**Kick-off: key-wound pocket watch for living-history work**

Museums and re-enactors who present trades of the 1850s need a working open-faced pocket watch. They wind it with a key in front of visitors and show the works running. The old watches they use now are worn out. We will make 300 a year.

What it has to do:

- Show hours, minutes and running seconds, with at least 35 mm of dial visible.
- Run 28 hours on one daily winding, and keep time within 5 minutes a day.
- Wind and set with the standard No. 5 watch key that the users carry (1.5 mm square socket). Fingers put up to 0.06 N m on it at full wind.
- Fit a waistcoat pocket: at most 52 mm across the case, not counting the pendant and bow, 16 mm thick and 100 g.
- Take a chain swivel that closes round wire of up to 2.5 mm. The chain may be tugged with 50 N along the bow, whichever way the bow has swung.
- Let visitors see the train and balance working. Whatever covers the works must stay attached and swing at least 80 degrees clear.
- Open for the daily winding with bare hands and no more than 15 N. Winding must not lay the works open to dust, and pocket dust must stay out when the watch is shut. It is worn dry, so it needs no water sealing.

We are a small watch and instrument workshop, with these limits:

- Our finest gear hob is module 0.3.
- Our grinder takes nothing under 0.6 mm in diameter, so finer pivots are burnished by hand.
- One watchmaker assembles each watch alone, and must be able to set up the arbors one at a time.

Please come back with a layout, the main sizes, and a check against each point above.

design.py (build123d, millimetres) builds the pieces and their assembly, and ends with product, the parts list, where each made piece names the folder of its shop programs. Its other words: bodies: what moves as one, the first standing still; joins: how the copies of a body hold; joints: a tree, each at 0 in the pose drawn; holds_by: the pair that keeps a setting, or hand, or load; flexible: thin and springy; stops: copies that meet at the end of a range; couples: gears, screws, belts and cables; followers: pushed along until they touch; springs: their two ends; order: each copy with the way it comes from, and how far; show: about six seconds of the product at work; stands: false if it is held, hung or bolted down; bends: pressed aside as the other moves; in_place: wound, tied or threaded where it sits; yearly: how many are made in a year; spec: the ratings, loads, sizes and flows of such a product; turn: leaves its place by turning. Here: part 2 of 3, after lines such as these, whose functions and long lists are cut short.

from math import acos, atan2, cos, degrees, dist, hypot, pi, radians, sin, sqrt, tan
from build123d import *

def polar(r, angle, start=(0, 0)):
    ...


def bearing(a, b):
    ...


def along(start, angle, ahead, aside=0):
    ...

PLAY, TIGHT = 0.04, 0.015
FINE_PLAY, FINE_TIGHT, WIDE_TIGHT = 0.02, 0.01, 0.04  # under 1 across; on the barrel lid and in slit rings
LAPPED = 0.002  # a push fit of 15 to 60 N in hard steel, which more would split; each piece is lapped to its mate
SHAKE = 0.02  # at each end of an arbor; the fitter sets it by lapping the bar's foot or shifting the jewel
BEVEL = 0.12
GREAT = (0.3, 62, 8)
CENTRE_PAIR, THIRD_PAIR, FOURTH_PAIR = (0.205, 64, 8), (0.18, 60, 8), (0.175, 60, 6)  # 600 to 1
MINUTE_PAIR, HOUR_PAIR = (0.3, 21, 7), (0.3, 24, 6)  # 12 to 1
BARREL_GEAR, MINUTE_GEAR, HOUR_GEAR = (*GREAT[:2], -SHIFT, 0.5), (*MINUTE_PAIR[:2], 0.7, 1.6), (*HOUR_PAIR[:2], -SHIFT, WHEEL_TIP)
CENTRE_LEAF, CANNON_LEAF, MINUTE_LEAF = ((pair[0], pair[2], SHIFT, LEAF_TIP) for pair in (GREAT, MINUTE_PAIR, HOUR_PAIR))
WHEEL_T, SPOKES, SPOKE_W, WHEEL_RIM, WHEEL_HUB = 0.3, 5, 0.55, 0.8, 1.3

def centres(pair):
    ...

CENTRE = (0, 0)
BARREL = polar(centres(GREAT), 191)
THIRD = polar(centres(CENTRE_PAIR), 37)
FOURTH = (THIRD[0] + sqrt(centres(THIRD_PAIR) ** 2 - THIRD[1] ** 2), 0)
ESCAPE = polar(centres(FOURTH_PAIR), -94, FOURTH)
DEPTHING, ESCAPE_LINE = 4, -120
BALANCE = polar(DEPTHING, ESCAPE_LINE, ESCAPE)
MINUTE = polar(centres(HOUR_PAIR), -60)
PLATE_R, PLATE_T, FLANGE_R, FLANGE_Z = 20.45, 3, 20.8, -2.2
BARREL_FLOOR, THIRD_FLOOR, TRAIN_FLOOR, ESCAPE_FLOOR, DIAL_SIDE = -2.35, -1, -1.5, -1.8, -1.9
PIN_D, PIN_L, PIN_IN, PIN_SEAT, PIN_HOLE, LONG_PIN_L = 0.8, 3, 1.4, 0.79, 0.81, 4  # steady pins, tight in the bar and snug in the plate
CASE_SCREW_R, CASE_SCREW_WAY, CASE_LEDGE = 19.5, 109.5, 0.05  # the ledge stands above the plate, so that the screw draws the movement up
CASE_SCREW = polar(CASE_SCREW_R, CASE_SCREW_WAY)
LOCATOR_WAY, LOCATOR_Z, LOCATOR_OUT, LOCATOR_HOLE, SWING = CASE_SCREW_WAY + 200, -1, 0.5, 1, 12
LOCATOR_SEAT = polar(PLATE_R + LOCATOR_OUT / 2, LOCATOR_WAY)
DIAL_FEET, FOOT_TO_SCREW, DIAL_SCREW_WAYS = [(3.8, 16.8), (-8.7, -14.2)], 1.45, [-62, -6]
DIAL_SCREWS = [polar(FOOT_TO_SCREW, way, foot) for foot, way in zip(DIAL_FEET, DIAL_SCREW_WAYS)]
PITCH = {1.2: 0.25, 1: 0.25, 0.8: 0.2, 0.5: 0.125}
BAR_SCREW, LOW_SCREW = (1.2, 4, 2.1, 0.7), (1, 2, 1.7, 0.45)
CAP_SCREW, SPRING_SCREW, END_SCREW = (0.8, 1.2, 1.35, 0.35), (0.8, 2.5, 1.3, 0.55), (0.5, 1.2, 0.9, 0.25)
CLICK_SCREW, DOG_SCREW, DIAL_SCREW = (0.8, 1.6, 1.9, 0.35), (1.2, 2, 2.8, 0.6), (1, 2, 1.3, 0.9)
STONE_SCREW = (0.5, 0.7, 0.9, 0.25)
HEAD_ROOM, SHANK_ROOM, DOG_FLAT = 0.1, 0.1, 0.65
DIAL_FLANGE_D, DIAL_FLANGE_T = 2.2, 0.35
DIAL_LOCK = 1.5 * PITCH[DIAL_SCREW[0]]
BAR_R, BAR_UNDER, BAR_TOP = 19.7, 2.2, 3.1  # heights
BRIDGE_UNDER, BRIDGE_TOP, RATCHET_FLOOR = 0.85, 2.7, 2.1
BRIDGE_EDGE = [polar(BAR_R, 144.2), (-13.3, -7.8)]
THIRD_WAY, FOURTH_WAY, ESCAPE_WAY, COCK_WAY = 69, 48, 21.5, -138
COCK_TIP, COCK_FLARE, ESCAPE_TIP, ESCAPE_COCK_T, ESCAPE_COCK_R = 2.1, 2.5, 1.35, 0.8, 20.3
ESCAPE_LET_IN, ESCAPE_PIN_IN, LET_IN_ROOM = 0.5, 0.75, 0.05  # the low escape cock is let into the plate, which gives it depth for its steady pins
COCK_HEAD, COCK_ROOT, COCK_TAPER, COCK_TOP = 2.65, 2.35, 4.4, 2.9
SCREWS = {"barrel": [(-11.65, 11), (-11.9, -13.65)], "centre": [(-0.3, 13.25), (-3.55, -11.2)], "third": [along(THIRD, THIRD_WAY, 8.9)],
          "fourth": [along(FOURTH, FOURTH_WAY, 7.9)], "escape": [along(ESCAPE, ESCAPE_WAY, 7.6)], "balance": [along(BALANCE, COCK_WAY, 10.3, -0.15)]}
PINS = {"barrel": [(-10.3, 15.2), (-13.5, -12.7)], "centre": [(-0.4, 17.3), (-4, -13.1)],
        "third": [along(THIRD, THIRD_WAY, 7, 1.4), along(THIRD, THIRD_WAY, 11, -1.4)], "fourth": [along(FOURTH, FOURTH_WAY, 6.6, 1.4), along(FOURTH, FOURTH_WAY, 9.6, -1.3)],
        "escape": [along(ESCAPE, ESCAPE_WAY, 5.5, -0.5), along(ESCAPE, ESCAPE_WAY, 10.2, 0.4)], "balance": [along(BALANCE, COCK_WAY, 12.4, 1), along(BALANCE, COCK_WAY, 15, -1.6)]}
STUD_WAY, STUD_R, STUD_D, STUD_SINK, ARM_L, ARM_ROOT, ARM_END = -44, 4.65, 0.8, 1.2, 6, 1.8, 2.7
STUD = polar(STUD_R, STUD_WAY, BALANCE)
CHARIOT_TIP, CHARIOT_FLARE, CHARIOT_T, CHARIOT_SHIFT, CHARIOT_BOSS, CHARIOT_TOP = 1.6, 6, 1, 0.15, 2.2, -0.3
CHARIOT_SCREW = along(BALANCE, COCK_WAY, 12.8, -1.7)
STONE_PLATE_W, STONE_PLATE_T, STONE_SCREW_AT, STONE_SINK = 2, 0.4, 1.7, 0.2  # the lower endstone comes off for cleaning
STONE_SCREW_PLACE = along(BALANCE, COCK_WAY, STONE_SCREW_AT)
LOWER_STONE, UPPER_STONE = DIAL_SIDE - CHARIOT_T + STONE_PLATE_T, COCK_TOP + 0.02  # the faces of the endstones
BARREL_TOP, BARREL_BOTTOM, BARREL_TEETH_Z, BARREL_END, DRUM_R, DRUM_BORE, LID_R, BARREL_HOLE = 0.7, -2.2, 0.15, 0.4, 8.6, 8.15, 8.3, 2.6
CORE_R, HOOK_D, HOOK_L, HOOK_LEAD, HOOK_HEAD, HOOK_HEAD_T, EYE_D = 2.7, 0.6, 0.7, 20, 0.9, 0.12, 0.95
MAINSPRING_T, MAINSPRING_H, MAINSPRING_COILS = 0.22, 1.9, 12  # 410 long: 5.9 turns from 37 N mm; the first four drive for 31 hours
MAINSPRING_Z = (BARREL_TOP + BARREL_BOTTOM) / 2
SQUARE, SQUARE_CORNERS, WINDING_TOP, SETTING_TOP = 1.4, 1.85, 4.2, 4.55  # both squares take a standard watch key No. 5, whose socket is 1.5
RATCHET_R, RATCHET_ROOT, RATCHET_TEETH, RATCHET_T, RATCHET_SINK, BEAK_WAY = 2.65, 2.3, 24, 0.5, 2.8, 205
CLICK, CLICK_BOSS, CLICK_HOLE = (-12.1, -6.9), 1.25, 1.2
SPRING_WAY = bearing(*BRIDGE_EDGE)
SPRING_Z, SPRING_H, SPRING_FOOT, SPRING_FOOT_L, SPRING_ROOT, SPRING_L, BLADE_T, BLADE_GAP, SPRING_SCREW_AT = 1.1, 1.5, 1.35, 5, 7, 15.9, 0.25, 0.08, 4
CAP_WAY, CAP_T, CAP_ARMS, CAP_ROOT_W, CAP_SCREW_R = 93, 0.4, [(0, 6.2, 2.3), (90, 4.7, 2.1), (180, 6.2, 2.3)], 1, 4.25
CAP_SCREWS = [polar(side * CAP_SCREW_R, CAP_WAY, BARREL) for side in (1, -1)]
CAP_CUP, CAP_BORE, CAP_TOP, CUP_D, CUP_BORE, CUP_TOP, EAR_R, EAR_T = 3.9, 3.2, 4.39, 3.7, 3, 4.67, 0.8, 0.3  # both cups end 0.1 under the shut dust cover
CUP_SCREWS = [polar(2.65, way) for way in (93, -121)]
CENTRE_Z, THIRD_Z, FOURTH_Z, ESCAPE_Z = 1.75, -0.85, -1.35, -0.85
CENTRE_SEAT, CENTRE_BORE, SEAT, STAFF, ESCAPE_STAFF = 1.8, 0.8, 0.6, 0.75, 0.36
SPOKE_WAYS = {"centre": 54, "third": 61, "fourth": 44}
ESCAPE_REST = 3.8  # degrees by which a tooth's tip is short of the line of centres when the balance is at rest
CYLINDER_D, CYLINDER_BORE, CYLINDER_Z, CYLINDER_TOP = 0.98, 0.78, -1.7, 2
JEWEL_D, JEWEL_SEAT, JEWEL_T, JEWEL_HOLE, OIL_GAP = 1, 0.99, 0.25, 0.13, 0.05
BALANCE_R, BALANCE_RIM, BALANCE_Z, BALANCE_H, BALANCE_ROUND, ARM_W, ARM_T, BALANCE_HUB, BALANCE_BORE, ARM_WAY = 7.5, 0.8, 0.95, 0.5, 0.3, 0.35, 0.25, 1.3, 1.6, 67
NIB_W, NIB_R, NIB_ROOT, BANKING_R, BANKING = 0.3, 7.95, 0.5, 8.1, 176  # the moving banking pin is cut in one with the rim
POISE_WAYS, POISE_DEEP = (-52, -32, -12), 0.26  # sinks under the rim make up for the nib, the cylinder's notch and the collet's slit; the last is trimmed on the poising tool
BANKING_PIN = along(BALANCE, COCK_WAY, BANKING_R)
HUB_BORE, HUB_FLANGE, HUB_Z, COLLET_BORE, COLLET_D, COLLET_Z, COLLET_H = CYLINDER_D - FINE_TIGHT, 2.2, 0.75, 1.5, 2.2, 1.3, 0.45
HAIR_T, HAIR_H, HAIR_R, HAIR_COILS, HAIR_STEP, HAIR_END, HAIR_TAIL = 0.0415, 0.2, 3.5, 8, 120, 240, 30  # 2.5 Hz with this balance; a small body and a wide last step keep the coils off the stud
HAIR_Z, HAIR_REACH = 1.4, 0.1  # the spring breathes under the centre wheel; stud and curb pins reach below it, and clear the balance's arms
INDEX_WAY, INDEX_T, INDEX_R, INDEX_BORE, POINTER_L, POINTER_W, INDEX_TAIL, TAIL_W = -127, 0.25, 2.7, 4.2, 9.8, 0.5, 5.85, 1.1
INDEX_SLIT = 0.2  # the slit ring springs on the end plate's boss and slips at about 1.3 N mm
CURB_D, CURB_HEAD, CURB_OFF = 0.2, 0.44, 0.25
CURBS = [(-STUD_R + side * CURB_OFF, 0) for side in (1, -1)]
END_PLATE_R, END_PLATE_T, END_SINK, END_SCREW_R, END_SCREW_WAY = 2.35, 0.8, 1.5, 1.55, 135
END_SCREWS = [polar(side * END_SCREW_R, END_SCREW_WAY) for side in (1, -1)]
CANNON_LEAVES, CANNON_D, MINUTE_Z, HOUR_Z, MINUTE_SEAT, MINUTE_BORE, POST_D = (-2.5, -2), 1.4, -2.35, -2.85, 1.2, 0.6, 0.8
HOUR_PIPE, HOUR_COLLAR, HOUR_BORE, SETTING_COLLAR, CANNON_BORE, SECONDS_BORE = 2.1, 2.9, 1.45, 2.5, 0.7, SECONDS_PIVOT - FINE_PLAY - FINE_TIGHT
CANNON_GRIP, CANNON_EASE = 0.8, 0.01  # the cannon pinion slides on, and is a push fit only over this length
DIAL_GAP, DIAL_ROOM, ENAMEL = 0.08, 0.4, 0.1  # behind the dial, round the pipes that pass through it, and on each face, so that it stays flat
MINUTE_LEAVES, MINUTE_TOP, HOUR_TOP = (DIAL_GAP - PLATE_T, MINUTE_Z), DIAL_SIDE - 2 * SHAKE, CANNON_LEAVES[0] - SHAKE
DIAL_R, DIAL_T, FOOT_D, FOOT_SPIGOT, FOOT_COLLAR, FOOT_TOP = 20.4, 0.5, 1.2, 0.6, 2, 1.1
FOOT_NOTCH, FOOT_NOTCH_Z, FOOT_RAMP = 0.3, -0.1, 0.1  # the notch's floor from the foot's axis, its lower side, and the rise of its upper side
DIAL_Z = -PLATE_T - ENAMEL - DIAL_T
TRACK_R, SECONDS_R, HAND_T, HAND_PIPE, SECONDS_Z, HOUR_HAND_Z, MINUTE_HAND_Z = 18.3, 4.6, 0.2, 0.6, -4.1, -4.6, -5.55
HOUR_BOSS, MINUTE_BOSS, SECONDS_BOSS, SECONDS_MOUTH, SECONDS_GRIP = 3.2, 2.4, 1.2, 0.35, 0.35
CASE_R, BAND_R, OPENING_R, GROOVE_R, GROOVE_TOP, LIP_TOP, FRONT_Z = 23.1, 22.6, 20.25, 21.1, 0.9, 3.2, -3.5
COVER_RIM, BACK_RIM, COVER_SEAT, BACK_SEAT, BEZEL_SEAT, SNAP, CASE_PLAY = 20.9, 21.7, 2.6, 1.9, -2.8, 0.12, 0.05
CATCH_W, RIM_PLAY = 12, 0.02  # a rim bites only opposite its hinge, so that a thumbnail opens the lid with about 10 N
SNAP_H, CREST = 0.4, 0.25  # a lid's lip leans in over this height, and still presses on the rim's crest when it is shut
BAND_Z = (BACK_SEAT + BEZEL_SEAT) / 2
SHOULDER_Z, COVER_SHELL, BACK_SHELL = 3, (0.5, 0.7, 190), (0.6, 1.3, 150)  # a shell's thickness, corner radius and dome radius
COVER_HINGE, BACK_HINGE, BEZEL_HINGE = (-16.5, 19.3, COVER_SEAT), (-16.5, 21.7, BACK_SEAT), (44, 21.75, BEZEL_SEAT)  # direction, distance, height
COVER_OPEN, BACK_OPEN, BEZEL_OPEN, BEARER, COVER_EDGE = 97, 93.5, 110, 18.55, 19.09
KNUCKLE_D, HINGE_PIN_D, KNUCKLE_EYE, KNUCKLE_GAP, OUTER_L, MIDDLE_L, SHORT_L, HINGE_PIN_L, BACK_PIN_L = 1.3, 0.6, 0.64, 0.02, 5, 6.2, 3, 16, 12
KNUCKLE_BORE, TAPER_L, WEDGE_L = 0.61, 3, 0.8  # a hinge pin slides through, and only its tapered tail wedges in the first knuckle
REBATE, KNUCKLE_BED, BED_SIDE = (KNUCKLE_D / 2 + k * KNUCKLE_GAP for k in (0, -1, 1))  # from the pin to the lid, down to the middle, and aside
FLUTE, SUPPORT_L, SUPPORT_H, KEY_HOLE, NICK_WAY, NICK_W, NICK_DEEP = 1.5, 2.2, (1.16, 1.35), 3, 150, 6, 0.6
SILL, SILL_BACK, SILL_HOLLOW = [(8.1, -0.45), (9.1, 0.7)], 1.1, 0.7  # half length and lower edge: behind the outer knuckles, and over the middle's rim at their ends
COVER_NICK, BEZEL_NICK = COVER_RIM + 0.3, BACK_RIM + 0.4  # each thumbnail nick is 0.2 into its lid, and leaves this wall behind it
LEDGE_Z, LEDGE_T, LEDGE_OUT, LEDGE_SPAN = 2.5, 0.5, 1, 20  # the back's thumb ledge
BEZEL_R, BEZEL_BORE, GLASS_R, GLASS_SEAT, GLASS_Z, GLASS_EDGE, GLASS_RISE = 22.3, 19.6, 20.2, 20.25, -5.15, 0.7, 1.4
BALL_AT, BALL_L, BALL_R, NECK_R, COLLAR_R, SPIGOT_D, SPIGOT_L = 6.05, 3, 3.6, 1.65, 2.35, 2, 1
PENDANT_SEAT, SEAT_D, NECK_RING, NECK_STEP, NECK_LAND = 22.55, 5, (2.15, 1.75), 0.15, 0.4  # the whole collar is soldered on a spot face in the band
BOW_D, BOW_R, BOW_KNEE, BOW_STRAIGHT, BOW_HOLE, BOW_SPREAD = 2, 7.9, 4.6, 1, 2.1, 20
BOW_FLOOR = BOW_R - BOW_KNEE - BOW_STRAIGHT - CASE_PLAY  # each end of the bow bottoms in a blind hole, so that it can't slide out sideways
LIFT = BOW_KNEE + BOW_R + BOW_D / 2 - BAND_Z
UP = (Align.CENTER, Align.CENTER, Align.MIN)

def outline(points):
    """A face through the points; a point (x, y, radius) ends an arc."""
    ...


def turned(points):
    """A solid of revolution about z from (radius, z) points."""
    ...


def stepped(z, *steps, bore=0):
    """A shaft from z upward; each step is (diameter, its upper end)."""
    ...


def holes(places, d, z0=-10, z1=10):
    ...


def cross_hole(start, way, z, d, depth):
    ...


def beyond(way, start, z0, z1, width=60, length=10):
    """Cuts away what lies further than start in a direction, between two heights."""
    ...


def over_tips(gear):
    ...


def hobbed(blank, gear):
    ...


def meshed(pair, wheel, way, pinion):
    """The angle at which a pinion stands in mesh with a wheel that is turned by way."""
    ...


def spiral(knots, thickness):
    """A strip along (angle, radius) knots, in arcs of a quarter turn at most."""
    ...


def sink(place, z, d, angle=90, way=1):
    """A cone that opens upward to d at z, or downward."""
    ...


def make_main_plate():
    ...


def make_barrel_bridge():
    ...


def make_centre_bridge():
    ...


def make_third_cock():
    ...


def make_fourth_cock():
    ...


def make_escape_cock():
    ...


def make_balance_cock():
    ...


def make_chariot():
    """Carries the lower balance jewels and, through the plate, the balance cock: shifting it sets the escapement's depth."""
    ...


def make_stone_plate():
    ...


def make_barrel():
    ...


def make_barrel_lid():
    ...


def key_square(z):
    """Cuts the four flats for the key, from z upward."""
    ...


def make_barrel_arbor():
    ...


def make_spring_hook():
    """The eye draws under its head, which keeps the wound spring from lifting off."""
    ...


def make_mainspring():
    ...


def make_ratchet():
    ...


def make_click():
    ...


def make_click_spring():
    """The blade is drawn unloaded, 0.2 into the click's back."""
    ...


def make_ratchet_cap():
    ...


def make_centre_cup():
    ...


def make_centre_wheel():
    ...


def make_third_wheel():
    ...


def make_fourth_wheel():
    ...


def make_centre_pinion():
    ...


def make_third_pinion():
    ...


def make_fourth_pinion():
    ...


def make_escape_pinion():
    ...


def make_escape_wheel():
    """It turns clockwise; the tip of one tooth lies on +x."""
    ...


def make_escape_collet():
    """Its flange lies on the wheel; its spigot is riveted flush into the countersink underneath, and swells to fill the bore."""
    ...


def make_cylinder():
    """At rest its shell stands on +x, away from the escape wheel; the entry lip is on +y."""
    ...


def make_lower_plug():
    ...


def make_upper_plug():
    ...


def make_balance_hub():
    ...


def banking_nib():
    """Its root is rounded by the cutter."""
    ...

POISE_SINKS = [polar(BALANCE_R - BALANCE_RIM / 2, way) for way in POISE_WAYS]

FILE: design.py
def make_balance():
    inner = BALANCE_R - BALANCE_RIM
    with BuildPart() as balance:
        add(stepped(0, (2 * BALANCE_R, BALANCE_H), bore=2 * inner))
        fillet(balance.edges().group_by(Axis.Z)[-1], BALANCE_ROUND)
        with BuildSketch():
            Circle(BALANCE_HUB)
            with PolarLocations(BALANCE_R / 2 - 0.2, 3):
                Rectangle(BALANCE_R - 0.4, ARM_W)
            add(Rot(0, 0, COCK_WAY + 180 - ARM_WAY) * banking_nib())
        extrude(amount=ARM_T)
        holes([CENTRE], BALANCE_BORE)
        for place in POISE_SINKS:
            sink(place, 0, 2 * POISE_DEEP, way=-1)
    return balance.part


HAIR_KNOTS = [(STUD_WAY + HAIR_END + HAIR_STEP + 360 * HAIR_COILS, COLLET_D / 2), (STUD_WAY + HAIR_END + HAIR_STEP, HAIR_R), (STUD_WAY + HAIR_END, STUD_R), (STUD_WAY - HAIR_TAIL, STUD_R)]

def make_hairspring():
    with BuildPart() as spring:
        extrude(Pos(0, 0, HAIR_Z) * spiral(HAIR_KNOTS, HAIR_T), HAIR_H, dir=(0, 0, 1), clean=False)
    return spring.part


def make_hairspring_collet():
    """It is slit, so that it grips the hub and can be turned to set the beat."""
    with BuildPart() as collet:
        add(stepped(COLLET_Z, (COLLET_D, COLLET_Z + COLLET_H), bore=COLLET_BORE))
        beyond(HAIR_KNOTS[0][0] + 180, 0, 0, 5, 0.15)
    return collet.part


def make_hairspring_stud():
    with BuildPart() as stud:
        add(stepped(HAIR_Z - HAIR_REACH, (STUD_D + FINE_TIGHT, COCK_TOP + 0.05)))
        Box(HAIR_T + 0.02, 2, HAIR_Z + HAIR_H, align=UP, mode=Mode.SUBTRACT)
    return stud.part


def make_regulator():
    with BuildPart() as regulator:
        with BuildSketch():
            Circle(INDEX_R)
            Polygon((2, -POINTER_W / 2), (POINTER_L, -0.08), (POINTER_L, 0.08), (2, POINTER_W / 2), align=None)
            Polygon((-2, 0.3), (-INDEX_TAIL, TAIL_W / 2), (-INDEX_TAIL, -TAIL_W / 2), (-2, -0.3), align=None)
            Circle(INDEX_BORE / 2, mode=Mode.SUBTRACT)
            Rectangle(INDEX_SLIT, 2 * INDEX_R, align=(Align.CENTER, Align.MIN), mode=Mode.SUBTRACT)
        extrude(amount=INDEX_T)
        holes(CURBS, CURB_D)
    return regulator.part


def make_curb_pin():
    """Its thick end stands 0.01 from the hairspring."""
    return stepped(HAIR_Z - HAIR_REACH, (CURB_HEAD, COCK_TOP), (CURB_D + FINE_TIGHT, COCK_TOP + INDEX_T + 0.05))


def end_plate_blank():
    """Its boss is screwed solid on the cock; the flange only keeps the regulator from lifting."""
    bore, boss, neck = JEWEL_SEAT / 2, (INDEX_BORE + WIDE_TIGHT) / 2, INDEX_T + PLAY
    return turned([(bore, 0), (boss, 0), (boss, neck), (END_PLATE_R, neck), (END_PLATE_R, END_PLATE_T - BEVEL), (END_PLATE_R - BEVEL, END_PLATE_T), (bore, END_PLATE_T)])


def make_end_plate():
    with BuildPart() as plate:
        add(end_plate_blank())
        sink(CENTRE, END_PLATE_T, END_SINK)
        holes(END_SCREWS, END_SCREW[0])
    return plate.part


def make_hole_jewel():
    return stepped(0, (JEWEL_D, JEWEL_T), bore=JEWEL_HOLE)


def make_endstone():
    return stepped(0, (JEWEL_D, JEWEL_T))

# ---- Motion work, dial and hands

def setting_arbor_blank():
    return stepped(MINUTE_HAND_Z, (CANNON_BORE - CANNON_EASE, CANNON_LEAVES[1] - CANNON_GRIP), (CANNON_BORE + LAPPED, CANNON_LEAVES[1]),
                   (CENTRE_BORE - PLAY, BAR_TOP + SHAKE), (SETTING_COLLAR, BAR_TOP + EAR_T), (SQUARE_CORNERS, SETTING_TOP))


def make_setting_arbor():
    with BuildPart() as arbor:
        add(setting_arbor_blank())
        key_square(BAR_TOP + EAR_T)
    return arbor.part


def cannon_blank():
    return stepped(MINUTE_HAND_Z, (CANNON_D + FINE_TIGHT, CANNON_LEAVES[0]), (over_tips(CANNON_LEAF), CANNON_LEAVES[1]), bore=CANNON_BORE)


def make_cannon_pinion():
    return hobbed(cannon_blank(), CANNON_LEAF)


def make_minute_post():
    return stepped(0.05 - PLATE_T, (MINUTE_BORE - PLAY, DIAL_SIDE - SHAKE), (POST_D + FINE_TIGHT, 0.1))

def minute_pinion_blank():
    return stepped(MINUTE_LEAVES[0], (over_tips(MINUTE_LEAF), MINUTE_Z), (MINUTE_SEAT + TIGHT, MINUTE_TOP), bore=MINUTE_BORE)


def make_minute_pinion():
    return hobbed(minute_pinion_blank(), MINUTE_LEAF)


def minute_wheel_blank():
    return stepped(MINUTE_Z, (over_tips(MINUTE_GEAR), MINUTE_Z + WHEEL_T), bore=MINUTE_SEAT)


def make_minute_wheel():
    return hobbed(minute_wheel_blank(), MINUTE_GEAR)


def hour_wheel_blank():
    return stepped(HOUR_HAND_Z, (HOUR_PIPE + TIGHT, DIAL_GAP - PLATE_T), (HOUR_COLLAR, HOUR_Z), (over_tips(HOUR_GEAR), HOUR_TOP), bore=HOUR_BORE)


def make_hour_wheel():
    return hobbed(hour_wheel_blank(), HOUR_GEAR)


def dial_ticks():
    """Minutes and hours round the edge, seconds round the fourth arbor: (from, to)."""
    return ([(polar(TRACK_R - (0.9 if k % 5 else 3.5), 6 * k), polar(TRACK_R, 6 * k)) for k in range(1, 60)] + [(polar(TRACK_R - 2, 0), polar(TRACK_R, 0))]
            + [(polar(SECONDS_R - 0.9, 30 * k, FOURTH), polar(SECONDS_R, 30 * k, FOURTH)) for k in range(12)])


def make_dial():
    with BuildPart() as dial:
        Cylinder(DIAL_R, DIAL_T, align=UP)
        holes([CENTRE], HOUR_PIPE + DIAL_ROOM)
        holes([FOURTH], SECONDS_BOSS + DIAL_ROOM)
        holes(DIAL_FEET, FOOT_SPIGOT + 0.05)
        with BuildSketch():
            for a, b in dial_ticks():
                with Locations(Pos(a) * Rot(0, 0, bearing(a, b))):
                    Rectangle(dist(a, b), 0.15, align=(Align.MIN, Align.CENTER))
        extrude(amount=0.3, mode=Mode.SUBTRACT)
    return dial.part


def dial_foot_blank():
    return stepped(DIAL_Z, (FOOT_SPIGOT, DIAL_Z + DIAL_T), (FOOT_COLLAR, -PLATE_T), (FOOT_D, FOOT_TOP))


def foot_ramp(x):
    """The height of the notch's upper side, which rests on the rim of the dial screw's flange."""
    rim = FOOT_TO_SCREW - DIAL_FLANGE_D / 2
    return DIAL_LOCK + DIAL_FLANGE_T + FOOT_RAMP * (x - rim) / (FOOT_D / 2 - FOOT_NOTCH)


def make_dial_foot():
    """Its collar lies level with the enamel on the dial's back. It is soldered in with its notch, on +x, toward the dial screw,
    whose flange turns into it: the notch is over a pitch taller, and a ramp leads the flange under the head."""
    with BuildPart() as foot:
        add(dial_foot_blank())
        with BuildSketch(Plane.XZ):
            Polygon((FOOT_NOTCH, FOOT_NOTCH_Z), (FOOT_D, FOOT_NOTCH_Z), (FOOT_D, foot_ramp(FOOT_D)), (FOOT_NOTCH, foot_ramp(FOOT_NOTCH)), align=None)
        extrude(amount=FOOT_D, both=True, mode=Mode.SUBTRACT)
    return foot.part


def hand(length, width, boss, bore, tail=0):
    with BuildPart() as part:
        with BuildSketch():
            Circle(boss / 2)
            Polygon((-tail, -0.25), (0.7 * length, -width / 2), (length, -0.08), (length, 0.08), (0.7 * length, width / 2), (-tail, 0.25), align=None)
        extrude(amount=HAND_T)
        Cylinder(boss / 2, HAND_PIPE, align=UP)
        holes([CENTRE], bore)
    return part.part


def make_hour_hand():
    return hand(12, 1.2, HOUR_BOSS, HOUR_PIPE)


def make_minute_hand():
    return hand(17.5, 0.6, MINUTE_BOSS, CANNON_D)


def make_seconds_hand():
    """Its pipe slides over the thin pivot, and grips only at the end."""
    with BuildPart() as part:
        add(hand(4.3, 0.25, SECONDS_BOSS, SECONDS_BORE, 1.5))
        holes([CENTRE], SECONDS_MOUTH, SECONDS_GRIP)
    return part.part


# ---- Case

def middle_blank():
    bore, front, band = PLATE_R + CASE_PLAY, FLANGE_R + CASE_PLAY, (BACK_SEAT - BAND_Z) ** 2 / (2 * (CASE_R - BAND_R)) + (CASE_R - BAND_R) / 2
    foot = SNAP + RIM_PLAY
    return turned([(front, FRONT_Z), (BACK_RIM - 0.2, FRONT_Z), (BACK_RIM, BEZEL_SEAT - CREST, 0.65), (BACK_RIM - foot, BEZEL_SEAT), (BAND_R, BEZEL_SEAT), (BAND_R, BACK_SEAT, band),
                   (BACK_RIM - foot, BACK_SEAT), (BACK_RIM, BACK_SEAT + CREST), (BACK_RIM - 0.2, COVER_SEAT, 0.65), (COVER_RIM - foot, COVER_SEAT), (COVER_RIM, COVER_SEAT + CREST),
                   (COVER_RIM - 0.25, LIP_TOP, 0.4), (BEARER, LIP_TOP), (BEARER, GROOVE_TOP), (GROOVE_R, GROOVE_TOP), (GROOVE_R, CASE_LEDGE), (bore, CASE_LEDGE),
                   (bore, FLANGE_Z), (front, FLANGE_Z)])


HINGE_BEDS = [(KNUCKLE_BED, 60), (REBATE + KNUCKLE_GAP, MIDDLE_L + 0.8)]  # depth and length: for the outer knuckles, and a relief for the lid's


RIMS = [(COVER_RIM, COVER_HINGE, LIP_TOP), (BACK_RIM, BACK_HINGE, COVER_SEAT), (BACK_RIM, BEZEL_HINGE, FRONT_Z)]  # radius, hinge, and the height of the rim's edge


def rim_plan(rim, hinge):
    """A rim clears its lid all round, but for the catch."""
    with BuildSketch() as plan:
        Circle(rim + SNAP)
        with Locations(Rot(0, 0, hinge[0] + 180) * Pos(rim, 0)):
            Rectangle(rim, CATCH_W, mode=Mode.INTERSECT)
        Circle(rim - SNAP - RIM_PLAY)
    return plan.sketch


def make_middle():
    with BuildPart() as middle:
        add(middle_blank())
        for rim, hinge, edge in RIMS:
            with BuildSketch(Plane.XY.offset(hinge[2])):
                Circle(CASE_R)
                add(rim_plan(rim, hinge), mode=Mode.SUBTRACT)
            extrude(amount=edge - hinge[2], mode=Mode.SUBTRACT)
        with BuildSketch(Plane.XY.offset(GROOVE_TOP)):  # the opening leaves a bearer under the dust cover's hinge
            Circle(OPENING_R)
            with Locations(Rot(0, 0, COVER_HINGE[0]) * Pos(BEARER + 5, 0)):
                Rectangle(10, 50, mode=Mode.SUBTRACT)
        extrude(amount=5, mode=Mode.SUBTRACT)
        way, d, z = COVER_HINGE
        beyond(way, BEARER - 0.05, z, 5)
        for depth, width in HINGE_BEDS:
            beyond(way, BEARER - 0.05, z - depth, 5, width, d + BED_SIDE - BEARER + 0.05)
            beyond(BACK_HINGE[0], BACK_HINGE[1] - BED_SIDE, BACK_SEAT - depth, 5, width)
            beyond(BEZEL_HINGE[0], BEZEL_HINGE[1] - BED_SIDE, -5, BEZEL_SEAT + depth, width)
        cross_hole((-PENDANT_SEAT, 0), 180, BAND_Z, SEAT_D, 3)
        cross_hole((SPIGOT_L + 0.1 - PENDANT_SEAT, 0), 180, BAND_Z, SPIGOT_D, 3)
        with Locations(Pos(*LOCATOR_SEAT, LOCATOR_Z) * Rot(0, 0, LOCATOR_WAY) * Rot(0, 90 - SWING, 0)):  # it slants, as the movement is swung in
            Cylinder(LOCATOR_HOLE / 2, 3 * LOCATOR_OUT, mode=Mode.SUBTRACT)
    return middle.part


def shell_side(rim, seat, shell, out):
    """One face of a lid, from its mouth to its crown: the inside, or out further."""
    _, corner, dome = shell
    lean = degrees(atan2(rim - corner, sqrt((dome - corner) ** 2 - (rim - corner) ** 2)))
    knee = polar(corner + out, 90 - lean, (rim - corner, SHOULDER_Z))
    lip = [(rim + out, seat + SNAP_H)] if seat + SNAP_H < SHOULDER_Z else []
    return [(rim - SNAP + out, seat), *lip, (rim + out, SHOULDER_Z), knee, (0, knee[1] + (dome + out) * (1 - cos(radians(lean))))]


def lid_blank(rim, seat, shell):
    """Its lip leans in, and springs over the catch on the middle's rim."""
    t, corner, dome = shell
    i, o = shell_side(rim, seat, shell, 0)[::-1], shell_side(rim, seat, shell, t)
    return turned([*o[:-2], (*o[-2], corner + t), (*o[-1], dome + t), i[0], (*i[1], -dome), (*i[2], -corner), *i[3:]])


def make_dust_cover():
    with BuildPart() as cover:
        add(lid_blank(COVER_RIM, COVER_SEAT, COVER_SHELL))
        beyond(0, COVER_EDGE, 0, 10)
        beyond(0, COVER_HINGE[1] - REBATE, 0, COVER_SEAT + REBATE)
        beyond(NICK_WAY, COVER_NICK, 0, COVER_SEAT + NICK_DEEP, NICK_W)  # thumbnail nick
        holes(KEY_HOLES, KEY_HOLE)
    return cover.part


KEY_HOLES = [CENTRE, polar(centres(GREAT), bearing(CENTRE, BARREL) - COVER_HINGE[0])]  # over the two squares


def make_back():
    with BuildPart() as back:
        add(lid_blank(BACK_RIM, BACK_SEAT, BACK_SHELL))
        cross_hole((BACK_HINGE[1], -15), 90, BACK_SEAT + REBATE - FLUTE / 2, FLUTE, 30)
    return back.part


def make_thumb_ledge():
    """It is soldered on the back's skirt, with room for a thumbnail under it."""
    skirt, half = BACK_RIM + BACK_SHELL[0], LEDGE_SPAN / 2
    with BuildPart() as ledge:
        with BuildSketch(Plane.XY.offset(LEDGE_Z)):
            with BuildLine():
                inner = CenterArc(CENTRE, skirt, -half, LEDGE_SPAN)
                outer = ThreePointArc(polar(skirt + 0.3, -half), (skirt + LEDGE_OUT, 0), polar(skirt + 0.3, half))
                Line(inner @ 0, outer @ 0)
                Line(inner @ 1, outer @ 1)
            make_face()
        extrude(amount=LEDGE_T)
    return ledge.part


def bezel_blank():
    inside, front = DIAL_Z - ENAMEL - 0.1, GLASS_Z - GLASS_EDGE
    return turned([(BACK_RIM - SNAP, BEZEL_SEAT), (BACK_RIM, BEZEL_SEAT - SNAP_H), (BACK_RIM, inside), (BEZEL_BORE, inside), (BEZEL_BORE, GLASS_Z),
                   (GLASS_SEAT, GLASS_Z), (GLASS_SEAT, front), (GLASS_SEAT + 0.6, front), (BEZEL_R, inside, 2.2), (BEZEL_R, BEZEL_SEAT)])


def make_bezel():
    with BuildPart() as bezel:
        add(bezel_blank())
        cross_hole((BEZEL_HINGE[1], -15), 90, BEZEL_SEAT - REBATE + FLUTE / 2, FLUTE, 30)
        beyond(180, BEZEL_NICK, BEZEL_SEAT - NICK_DEEP, 0, NICK_W)
    return bezel.part


def make_glass():
    r, dome = GLASS_R, BEZEL_BORE ** 2 / (2 * GLASS_RISE)
    return turned([(0, GLASS_Z - GLASS_RISE - GLASS_EDGE - 0.1), (r, GLASS_Z - GLASS_EDGE, dome), (r, GLASS_Z), (BEZEL_BORE, GLASS_Z), (0, GLASS_Z - GLASS_RISE, -dome)])


def make_outer_knuckle():
    return stepped(0, (2 * KNUCKLE_BED, OUTER_L), bore=KNUCKLE_BORE)


def make_short_knuckle():
    return stepped(0, (2 * KNUCKLE_BED, SHORT_L), bore=KNUCKLE_BORE)


def taper_pin(length):
    """Its tail is at z = 0."""
    tail, shank = (KNUCKLE_BORE + FINE_TIGHT) / 2, HINGE_PIN_D / 2
    return turned([(0, 0), (tail, 0), (tail, WEDGE_L), (shank, TAPER_L), (shank, length), (0, length)])


def make_hinge_pin():
    return taper_pin(HINGE_PIN_L)


def make_back_pin():
    return taper_pin(BACK_PIN_L)


def make_middle_knuckle():
    return stepped(-MIDDLE_L / 2, (KNUCKLE_D, MIDDLE_L / 2), bore=KNUCKLE_EYE)


def cover_room():
    """The space inside the dust cover, less a gap for solder."""
    _, corner, dome = COVER_SHELL
    side = shell_side(COVER_RIM, COVER_SEAT, COVER_SHELL, -KNUCKLE_GAP)
    return turned([(0, 0), (side[0][0], 0), *side[:-2], (*side[-2], corner - KNUCKLE_GAP), (*side[-1], dome - KNUCKLE_GAP)])


def make_cover_knuckle():
    """A knuckle with a sill that is soldered under the dust cover, and keeps dust out over and behind the outer knuckles;
    x is outward and y toward the lid."""
    edge, foot = COVER_EDGE - COVER_HINGE[1], SILL[0][1]
    with BuildPart() as part:
        for half, low in SILL:
            with BuildSketch():
                add(outline([(edge, low), (edge, 2), (-SUPPORT_L, 2), (-SUPPORT_L, SUPPORT_H[1] - 0.25), (-SILL_BACK, low)]))
                Circle(SILL_HOLLOW, mode=Mode.SUBTRACT)
            extrude(amount=half, both=True)
        add(Rot(-90, 0, 0) * Pos(-COVER_HINGE[1], 0, -COVER_HINGE[2]) * cover_room(), mode=Mode.INTERSECT)
        with BuildSketch():
            Circle(KNUCKLE_D / 2)
            add(outline([(edge, foot), (edge, SUPPORT_H[0]), (-SUPPORT_L, SUPPORT_H[1]), (-SUPPORT_L, SUPPORT_H[1] - 0.25), (-SILL_BACK, foot)]))
            Circle(KNUCKLE_EYE / 2, mode=Mode.SUBTRACT)
        extrude(amount=MIDDLE_L / 2, both=True)
    return part.part


def pendant_blank():
    spigot, (ring, ring_at) = (SPIGOT_D - PLAY) / 2, NECK_RING
    return turned([(0, -SPIGOT_L), (spigot, -SPIGOT_L), (spigot, 0), (COLLAR_R, 0), (COLLAR_R, 0.7), NECK_RING, (ring - NECK_STEP, ring_at),
                   (ring - NECK_STEP, ring_at + NECK_LAND), (NECK_R, BALL_AT - BALL_L + 0.1, -3),
                   (BALL_R, BALL_AT, 3.2), (BALL_R - BALL_L, BALL_AT + BALL_L, BALL_L), (0, BALL_AT + BALL_L)])


def make_pendant():
    with BuildPart() as pendant:
        add(pendant_blank())
        for way in (90, 270):
            cross_hole(polar(BOW_FLOOR, way), way, BALL_AT, BOW_HOLE, BALL_R)
    return pendant.part


def make_bow(spread=0):
    """Its ends lie on y. It is bent open by spread degrees, and closed into the pendant with pliers."""
    bottom, wide, lean = (0, -BOW_KNEE - BOW_R), BOW_R * 180 / (180 - spread), -spread / 2
    side = polar(wide, lean, (0, bottom[1] + wide))
    top = along(side, lean, -BOW_KNEE, BOW_KNEE)
    with BuildPart() as bow:
        with BuildLine(Plane.YZ) as path:
            RadiusArc(bottom, side, -wide)
            RadiusArc(side, top, -BOW_KNEE)
            Line(top, polar(-BOW_STRAIGHT, lean, top))
        with BuildSketch(Plane.XZ):
            with Locations(bottom):
                Circle(BOW_D / 2)
        sweep(path=path.line)
        mirror(about=Plane.XZ)
    return bow.part


# ---- Bought screws and pins

def screw(size, collar=None, flat=None):
    """A slotted watch screw; collar is (diameter, from, to); flat cuts the head away on +y."""
    d, length, head, high = size
    with BuildPart() as part:
        add(stepped(-length, (d, 0), (head, high)))
        chamfer(part.edges().group_by(Axis.Z)[-1], 0.08)
        if collar:
            add(stepped(collar[1], (collar[0], collar[2])))
        with Locations((0, 0, high)):
            Box(head + 0.1, 0.15 * head, min(high, 0.7), mode=Mode.SUBTRACT)
        if flat:
            beyond(90, flat, 0, high)
    return part.part


def dowel(length):
    with BuildPart() as pin:
        Cylinder(PIN_D / 2, length, align=UP)
        chamfer(pin.edges().filter_by(GeomType.CIRCLE), 0.06)
    return pin.part


def at(place, z=0, way=0):
    return Pos(*place, LIFT + z) * Rot(0, 0, way)


def point(place, z=0):
    return [*place, LIFT + z]


def lid_at(hinge, angle):
    way, d, z = hinge
    return at(polar(d, way), z, way) * Rot(0, angle, 0) * Pos(-d, 0, -z)


def on_hinge(hinge, shift=0):
    way, d, z = hinge
    return at(polar(d, way), z, way) * Pos(0, shift, 0) * Rot(90, 0, 0)


def radial(start, way, z):
    return at(start, z, way) * Rot(0, 90, 0)


ESCAPE_TURN = ESCAPE_LINE + ESCAPE_REST
SPRING_SEAT = along(BRIDGE_EDGE[0], SPRING_WAY, SPRING_SCREW_AT, -SPRING_FOOT)
BALL = (-PENDANT_SEAT - BALL_AT, 0)

if __name__ == "__main__":
    home = at(CENTRE)
    cover, back, bezel = lid_at(COVER_HINGE, COVER_OPEN), lid_at(BACK_HINGE, BACK_OPEN), lid_at(BEZEL_HINGE, 0)
    outer, middle_knuckle, short, hinge_pin = make_outer_knuckle(), make_middle_knuckle(), make_short_knuckle(), make_hinge_pin()
    pin, long_pin, hook, curb, foot = dowel(PIN_L), dowel(LONG_PIN_L), make_spring_hook(), make_curb_pin(), make_dial_foot()
    jewel, endstone = make_hole_jewel(), make_endstone()
    bar_screw, low_screw, cap_screw, end_screw = screw(BAR_SCREW), screw(LOW_SCREW), screw(CAP_SCREW), screw(END_SCREW)

    dial_screw = screw(DIAL_SCREW, (DIAL_FLANGE_D, 0, DIAL_FLANGE_T), DOG_FLAT + 0.1)
    tops = {"barrel": BRIDGE_TOP, "centre": BAR_TOP, "third": BAR_TOP, "fourth": BAR_TOP, "balance": COCK_TOP}
    bar_seats = [(place, top - BAR_SCREW[3]) for name, top in tops.items() for place in SCREWS[name]]
    over = Rot(180, 0, 0)
    sides = [turn * Pos(0, 0, MIDDLE_L / 2 + KNUCKLE_GAP) for turn in (over, Rot())]
    assembly = Compound(children=[
        home * make_middle(),  # Middle-1
        radial((-PENDANT_SEAT, 0), 180, BAND_Z) * make_pendant(),  # Pendant-1
        at(BALL, BAND_Z) * make_bow(),  # Bow-1
        *[on_hinge(hinge) * side * outer for hinge in (COVER_HINGE, BEZEL_HINGE) for side in sides],  # Outer knuckle
        *[on_hinge(BACK_HINGE) * side * short for side in sides],  # Short knuckle
        *[on_hinge(hinge, HINGE_PIN_L / 2) * hinge_pin for hinge in (COVER_HINGE, BEZEL_HINGE)],  # Hinge pin
        on_hinge(BACK_HINGE, BACK_PIN_L / 2) * make_back_pin(),  # Back pin-1
        cover * make_dust_cover(),  # Dust cover-1
        on_hinge(COVER_HINGE) * Rot(0, 0, -COVER_OPEN) * make_cover_knuckle(),  # Cover knuckle-1
        back * make_back(),  # Back-1
        back * Rot(0, 0, NICK_WAY) * make_thumb_ledge(),  # Thumb ledge-1
        *[on_hinge(hinge) * middle_knuckle for hinge in (BACK_HINGE, BEZEL_HINGE)],  # Middle knuckle
        bezel * make_bezel(),  # Bezel-1
        home * make_glass(),  # Glass-1
        home * make_main_plate(),  # Main plate-1
        home * make_barrel_bridge(),  # Barrel bridge-1
        home * make_centre_bridge(),  # Centre bridge-1
        home * make_third_cock(),  # Third cock-1
        home * make_fourth_cock(),  # Fourth cock-1
        at(CENTRE, -ESCAPE_LET_IN) * make_escape_cock(),  # Escape cock-1
        home * make_balance_cock(),  # Balance cock-1
        home * make_chariot(),  # Chariot-1

        at(CENTRE, LOWER_STONE - STONE_PLATE_T) * make_stone_plate(),  # Stone plate-1
        at(STONE_SCREW_PLACE, LOWER_STONE - STONE_PLATE_T + STONE_SINK) * over * screw(STONE_SCREW),  # Stone screw-1
        *[at(place, (ESCAPE_PIN_IN - ESCAPE_LET_IN if name == "escape" else PIN_IN) - PIN_L) * pin for name in PINS if name != "balance" for place in PINS[name]],  # Steady pin
        *[at(place, PIN_IN - 0.2 - LONG_PIN_L) * long_pin for place in PINS["balance"]],  # Chariot pin
        at(BANKING_PIN, -PIN_L / 2) * pin,  # Banking pin-1
        radial(polar(PLATE_R + LOCATOR_OUT - PIN_L, LOCATOR_WAY), LOCATOR_WAY, LOCATOR_Z) * pin,  # Locating pin-1
        *[at(place, z, way) * bar_screw for (place, z), way in zip(bar_seats, (65, 75, 15, 115, 70, 25, 40))],  # Bar screw
        at(SCREWS["escape"][0], ESCAPE_COCK_T - LOW_SCREW[3], 35) * low_screw,  # Low screw-1
        at(CHARIOT_SCREW, DIAL_SIDE - CHARIOT_T + LOW_SCREW[3]) * over * low_screw,  # Low screw-2
        at(CASE_SCREW, CASE_LEDGE, 70) * screw(DOG_SCREW, flat=DOG_FLAT),  # Case screw-1
        at(BARREL) * make_barrel(),  # Barrel-1
        at(BARREL) * make_barrel_lid(),  # Barrel lid-1
        at(BARREL) * make_barrel_arbor(),  # Barrel arbor-1
        at(BARREL) * make_mainspring(),  # Mainspring-1
        radial(polar(CORE_R + MAINSPRING_T + 0.05 - HOOK_L, HOOK_LEAD, BARREL), HOOK_LEAD, MAINSPRING_Z) * hook,  # Spring hook-1
        radial(polar(DRUM_R - 0.01, -HOOK_LEAD, BARREL), 180 - HOOK_LEAD, MAINSPRING_Z) * hook,  # Spring hook-2
        at(BARREL, RATCHET_FLOOR + SHAKE) * make_ratchet(),  # Ratchet-1
        at(CLICK, RATCHET_FLOOR + SHAKE) * make_click(),  # Click-1
        at(CLICK, RATCHET_FLOOR + RATCHET_T + 2 * SHAKE, 105) * screw(CLICK_SCREW, (CLICK_HOLE - PLAY, -RATCHET_T - 2 * SHAKE, 0)),  # Click screw-1
        at(BRIDGE_EDGE[0], SPRING_Z, SPRING_WAY) * make_click_spring(),  # Click spring-1
        radial(SPRING_SEAT, SPRING_WAY - 90, SPRING_Z + SPRING_H / 2) * screw(SPRING_SCREW),  # Spring screw-1
        at(BARREL, BRIDGE_TOP, CAP_WAY) * make_ratchet_cap(),  # Ratchet cap-1
        *[at(place, BRIDGE_TOP + CAP_T, way) * cap_screw for place, way in zip(CAP_SCREWS, (70, 15))],  # Cap screw
        at(CENTRE, BAR_TOP) * make_centre_cup(),  # Centre cup-1
        *[at(place, BAR_TOP + EAR_T, way) * cap_screw for place, way in zip(CUP_SCREWS, (45, -20))],  # Cap screw
        at(CENTRE, 0, meshed(GREAT, BARREL, 0, CENTRE)) * make_centre_pinion(),  # Centre pinion-1
        at(CENTRE, CENTRE_Z, SPOKE_WAYS["centre"]) * make_centre_wheel(),  # Centre wheel-1
        at(THIRD, 0, meshed(CENTRE_PAIR, CENTRE, SPOKE_WAYS["centre"], THIRD)) * make_third_pinion(),  # Third pinion-1
        at(THIRD, THIRD_Z, SPOKE_WAYS["third"]) * make_third_wheel(),  # Third wheel-1
        at(FOURTH, 0, meshed(THIRD_PAIR, THIRD, SPOKE_WAYS["third"], FOURTH)) * make_fourth_pinion(),  # Fourth pinion-1
        at(FOURTH, FOURTH_Z, SPOKE_WAYS["fourth"]) * make_fourth_wheel(),  # Fourth wheel-1
        at(ESCAPE, 0, meshed(FOURTH_PAIR, FOURTH, SPOKE_WAYS["fourth"], ESCAPE)) * make_escape_pinion(),  # Escape pinion-1
        at(ESCAPE, ESCAPE_Z, ESCAPE_TURN) * make_escape_wheel(),  # Escape wheel-1
        at(ESCAPE, ESCAPE_Z) * make_escape_collet(),  # Escape collet-1
        at(BALANCE, 0, ESCAPE_LINE) * make_cylinder(),  # Cylinder-1
        at(BALANCE, CYLINDER_Z) * over * make_lower_plug(),  # Lower plug-1
        at(BALANCE, CYLINDER_TOP) * make_upper_plug(),  # Upper plug-1
        at(BALANCE) * make_balance_hub(),  # Balance hub-1
        at(BALANCE, BALANCE_Z, ARM_WAY) * make_balance(),  # Balance-1
        at(BALANCE) * make_hairspring(),  # Hairspring-1
        at(BALANCE) * make_hairspring_collet(),  # Hairspring collet-1
        at(STUD, 0, STUD_WAY) * make_hairspring_stud(),  # Hairspring stud-1
        *[at(BALANCE, z) * jewel for z in (LOWER_STONE + OIL_GAP, UPPER_STONE - OIL_GAP - JEWEL_T)],  # Hole jewel
        *[at(BALANCE, z) * endstone for z in (LOWER_STONE - JEWEL_T, UPPER_STONE)],  # Endstone
        at(BALANCE, COCK_TOP, INDEX_WAY) * make_regulator(),  # Regulator-1
        *[at(BALANCE, 0, INDEX_WAY) * Pos(place) * curb for place in CURBS],  # Curb pin
        at(BALANCE, COCK_TOP) * make_end_plate(),  # End plate-1
        *[at(BALANCE, BAR_UNDER + END_SCREW[3]) * Pos(place) * over * end_screw for place in END_SCREWS],  # End screw
        at(CENTRE, 0, 15) * make_setting_arbor(),  # Setting arbor-1
        at(CENTRE, 0, meshed(MINUTE_PAIR, MINUTE, 0, CENTRE)) * make_cannon_pinion(),  # Cannon pinion-1
        at(MINUTE) * make_minute_post(),  # Minute post-1
        at(MINUTE) * make_minute_wheel(),  # Minute wheel-1
        at(MINUTE, 0, meshed(HOUR_PAIR, CENTRE, 0, MINUTE)) * make_minute_pinion(),  # Minute pinion-1
        home * make_hour_wheel(),  # Hour wheel-1
        at(CENTRE, DIAL_Z) * make_dial(),  # Dial-1
        *[at(place, 0, way) * foot for place, way in zip(DIAL_FEET, DIAL_SCREW_WAYS)],  # Dial foot
        *[at(place, DIAL_LOCK, way - 90) * dial_screw for place, way in zip(DIAL_SCREWS, DIAL_SCREW_WAYS)],  # Dial screw
        at(CENTRE, HOUR_HAND_Z, 125) * make_hour_hand(),  # Hour hand-1
        at(CENTRE, MINUTE_HAND_Z + HAND_PIPE, 240) * over * make_minute_hand(),  # Minute hand-1
        at(FOURTH, SECONDS_Z, 180) * make_seconds_hand(),  # Seconds hand-1
    ])


def made(material, finish, *names, **more):
    return {name: {"folder": name.lower().replace(" ", "_"), "material": material, "finish": finish, **more} for name in names}


def bought_screw(kind, size, start=0):
    return {"bought": f"{kind} M{size[0]} x {size[1]}, head {size[2]}, slotted, blued", "material": "steel C45", "finish": "blackened steel",
            "threads": [{"male": True, "d": size[0], "pitch": PITCH[size[0]], "from": [0, 0, start], "to": [0, 0, -size[1]]}]}


def copies(name, *numbers):
    return [f"{name}-{n}" for n in numbers]


def pivoted(name, body, place, on="frame", **more):
    return {"name": name, "type": "hinge", "on": on, "moves": body, "at": point(place), "axis": [0, 0, 1], **more}


def hinge_axis(hinge):
    return [*polar(1, hinge[0] + 90), 0]


def hinged(name, hinge, limits, **more):
    return {"name": name, "type": "hinge", "on": "frame", "moves": name, "at": point(polar(hinge[1], hinge[0]), hinge[2]), "axis": hinge_axis(hinge), "range": limits, **more}


def put(names, way=(0, 0, 1), travel=12, **more):
    return {"put": [names] if isinstance(names, str) else names, "from": list(way), "travel": travel, **more}


def group(name, first, *steps):
    return {"group": name, "steps": [{"put": [first]}, *steps]}


def outward(way):
    return (*polar(1, way), 0)


BELOW = (0, 0, -1)
BRASS, SHEET_BRASS, CASE_METAL, SILVER_STEEL, BLUE_STEEL = "brass C360", "brass C260", "nickel silver", "tool steel O1", "spring steel"
# Silver steel is cut soft, and what rubs is then hardened and ground; blue steel comes as tempered strip and wire
HAIRSPRING = {"bought": "flat hairspring 9.3 x 0.2, colleted and studded, vibrated to 18000 beats an hour"}
BARS = {"Barrel bridge-1": (1, 2), "Centre bridge-1": (3, 4), "Third cock-1": (5, 6), "Fourth cock-1": (7, 8), "Escape cock-1": (9, 10)}
BAR_GROUPS = [group(name, name, put(copies("Steady pin", *pins), BELOW)) for name, pins in BARS.items()]

product = {
    "name": "Key-wound cylinder pocket watch",
    "yearly": 300,
    "pieces": {
        **made(CASE_METAL, "nickel silver", "Middle", "Pendant", "Back", "Bezel", "Outer knuckle", "Short knuckle", "Middle knuckle", "Thumb ledge"),
        **made(CASE_METAL, "nickel silver", "Bow", set=True),
        **made(SHEET_BRASS, "gold", "Dust cover"),
        **made(BRASS, "nickel", "Main plate", "Barrel bridge", "Centre bridge", "Third cock", "Fourth cock", "Escape cock", "Balance cock", "Barrel"),
        **made(BRASS, "nickel", "Ratchet cap"),
        **made(BRASS, "brass", "Chariot", "Stone plate", "Barrel lid", "Balance hub", "Minute wheel", "Hour wheel", "Curb pin", "Centre cup"),
        **made(BRASS, "gold", "Balance", "Cover knuckle"),
        **made(SHEET_BRASS, "brass", "Centre wheel", "Third wheel", "Fourth wheel"),
        **made(SILVER_STEEL, "steel", "Barrel arbor", "Spring hook", "Centre pinion", "Third pinion", "Fourth pinion", "Escape pinion", "Setting arbor", "Minute post",
               "Cannon pinion", "Minute pinion", "Escape wheel", "Cylinder", "Lower plug", "Upper plug", "Ratchet"),
        **made(SILVER_STEEL, "steel", "Click spring", flexible=True),
        **made(SILVER_STEEL, "blackened steel", "End plate", "Hour hand", "Minute hand"),
        **made(BLUE_STEEL, "steel", "Click", "Regulator", "Hinge pin", "Back pin"),
        **made(BRASS, "black brass", "Seconds hand"),
        **made("copper", "white enamel", "Dial"),
        **made("copper", "copper", "Dial foot"),
        **made(SHEET_BRASS, "brass", "Escape collet", set=True),
        "Glass": {"bought": "domed watch glass 40.4", "material": "glass", "finish": "clear"},
        "Mainspring": {"bought": "watch mainspring 1.9 x 0.22 x 410, with two eyes", "material": "spring steel", "finish": "blackened steel", "flexible": True},
        "Hairspring": {**HAIRSPRING, "material": "spring steel", "finish": "blackened steel", "flexible": True},
        "Hairspring collet": {**HAIRSPRING, "material": BRASS, "finish": "brass"},
        "Hairspring stud": {**HAIRSPRING, "material": BRASS, "finish": "brass"},
        "Hole jewel": {"bought": "ruby hole jewel 1 x 0.13 x 0.25", "material": "ruby", "finish": "#8a2030 glass"},
        "Endstone": {"bought": "ruby endstone 1 x 0.25", "material": "ruby", "finish": "#8a2030 glass"},
        **{name: {"bought": f"ISO2338 {PIN_D}x{PIN_L}"} for name in ("Steady pin", "Banking pin", "Locating pin")},
        "Chariot pin": {"bought": f"ISO2338 {PIN_D}x{LONG_PIN_L}"},
        **{name: bought_screw("watch screw", size) for name, size in (("Bar screw", BAR_SCREW), ("Low screw", LOW_SCREW),
                                                                    ("Cap screw", CAP_SCREW), ("Spring screw", SPRING_SCREW), ("End screw", END_SCREW), ("Stone screw", STONE_SCREW))},
        "Click screw": bought_screw("watch shoulder screw", CLICK_SCREW, -RATCHET_T - 2 * SHAKE),
        "Case screw": bought_screw("watch case screw with cut-away head", DOG_SCREW),
        "Dial screw": bought_screw("watch dial screw with cut-away flange", DIAL_SCREW),
    },

    "bodies": {
        "frame": ["Middle-1", "Main plate-1"],
        "cover": ["Dust cover-1", "Cover knuckle-1"],
        "back": ["Back-1", "Middle knuckle-1", "Thumb ledge-1"],
        "bezel": ["Bezel-1", "Middle knuckle-2", "Glass-1"],
        "bow": ["Bow-1"],
        "arbor": ["Barrel arbor-1", "Ratchet-1", "Spring hook-1"],
        "barrel": ["Barrel-1", "Barrel lid-1", "Spring hook-2"],
        "click": ["Click-1"],
        "centre": ["Centre pinion-1", "Centre wheel-1"],
        "third": ["Third pinion-1", "Third wheel-1"],
        "fourth": ["Fourth pinion-1", "Fourth wheel-1", "Seconds hand-1"],
        "escape": ["Escape pinion-1", "Escape wheel-1", "Escape collet-1"],
        "balance": ["Cylinder-1", "Lower plug-1", "Upper plug-1", "Balance hub-1", "Balance-1", "Hairspring collet-1"],
        "regulator": ["Regulator-1", "Curb pin-1", "Curb pin-2"],
        "cannon": ["Setting arbor-1", "Cannon pinion-1", "Minute hand-1"],
        "minute": ["Minute pinion-1", "Minute wheel-1"],
        "hour": ["Hour wheel-1", "Hour hand-1"],
    },
    "joins": [
        *[[name, "Middle-1", "solder"] for name in ["Pendant-1", *copies("Outer knuckle", 1, 2, 3, 4), *copies("Short knuckle", 1, 2)]],  # silver solder
        *[[*pair, "solder"] for pair in (("Cover knuckle-1", "Dust cover-1"), ("Middle knuckle-1", "Back-1"), ("Thumb ledge-1", "Back-1"), ("Middle knuckle-2", "Bezel-1"))],  # silver solder
        *[[name, "Dial-1", "solder"] for name in copies("Dial foot", 1, 2)],  # hard enamelling solder, before the dial is fired
        ["Glass-1", "Bezel-1", "glue"],  # crystal cement
        ["Escape collet-1", "Escape wheel-1", "stake"],
        *[[f"Steady pin-{n}", name, "press"] for name, pins in BARS.items() for n in pins],
        *[[inner, outer, "press"] for outer, inners in {
            "Outer knuckle-1": ["Hinge pin-1"], "Outer knuckle-3": ["Hinge pin-2"], "Short knuckle-1": ["Back pin-1"],
            "Main plate-1": ["Banking pin-1", "Locating pin-1", "Minute post-1"], "Chariot-1": ["Hole jewel-1"], "Stone plate-1": ["Endstone-1"], "End plate-1": ["Endstone-2"],
            "Balance cock-1": ["Chariot pin-1", "Chariot pin-2", "Hole jewel-2", "Hairspring stud-1"], "Regulator-1": ["Curb pin-1", "Curb pin-2"],
            "Barrel-1": ["Barrel lid-1", "Spring hook-2"], "Barrel arbor-1": ["Spring hook-1"], "Centre wheel-1": ["Centre pinion-1"],
            **{f"{name} wheel-1": [f"{name} pinion-1"] for name in ("Third", "Fourth")}, "Escape collet-1": ["Escape pinion-1"],
            "Cylinder-1": ["Lower plug-1", "Upper plug-1"], "Balance hub-1": ["Cylinder-1"], "Balance-1": ["Balance hub-1"], "Hairspring collet-1": ["Balance hub-1"],
            "Cannon pinion-1": ["Setting arbor-1"], "Minute wheel-1": ["Minute pinion-1"],
            "Hour hand-1": ["Hour wheel-1"], "Minute hand-1": ["Cannon pinion-1"], "Seconds hand-1": ["Fourth pinion-1"]}.items() for inner in inners],
    ],
    "joints": [
        hinged("back", BACK_HINGE, [-BACK_OPEN, 0], after={"cover": -COVER_OPEN}, holds_by="hand"),
        hinged("cover", COVER_HINGE, [-COVER_OPEN, 0], holds_by="hand"),
        hinged("bezel", BEZEL_HINGE, [-BEZEL_OPEN, 0], holds_by=["Bezel-1", "Middle-1"], lifted=True),
        {"name": "bow", "type": "hinge", "on": "frame", "moves": "bow", "at": point(BALL, BAND_Z), "axis": [0, 1, 0], "range": [-52, 239], "holds_by": "hand"},
        pivoted("wind", "arbor", BARREL, axis=[0, 0, -1], holds_by=["Click-1", "Ratchet-1"]),
        pivoted("click", "click", CLICK, range=[0, 9.5]),
        pivoted("balance", "balance", BALANCE, range=[-BANKING, BANKING]),
        pivoted("escape", "escape", ESCAPE),
        pivoted("fourth", "fourth", FOURTH),
        pivoted("third", "third", THIRD),
        pivoted("centre", "centre", CENTRE),
        pivoted("barrel", "barrel", BARREL),
        pivoted("set hands", "cannon", CENTRE, "centre", holds_by=["Setting arbor-1", "Centre pinion-1"]),
        pivoted("minute", "minute", MINUTE),
        pivoted("hour", "hour", CENTRE),
        pivoted("regulator", "regulator", BALANCE, range=[-78, 128], holds_by=["End plate-1", "Regulator-1"]),
    ],

    "stops": [
        {"joint": "cover", "at": -COVER_OPEN, "between": ["Dust cover-1", "Middle-1"]},
        {"joint": "back", "at": -BACK_OPEN, "between": ["Back-1", "Middle-1"]},
        {"joint": "back", "at": 0, "between": ["Back-1", "Middle-1"]},
        {"joint": "bezel", "at": 0, "between": ["Bezel-1", "Middle-1"]},
        *[{"joint": "balance", "at": side * BANKING, "between": ["Balance-1", "Banking pin-1"]} for side in (1, -1)],
    ],
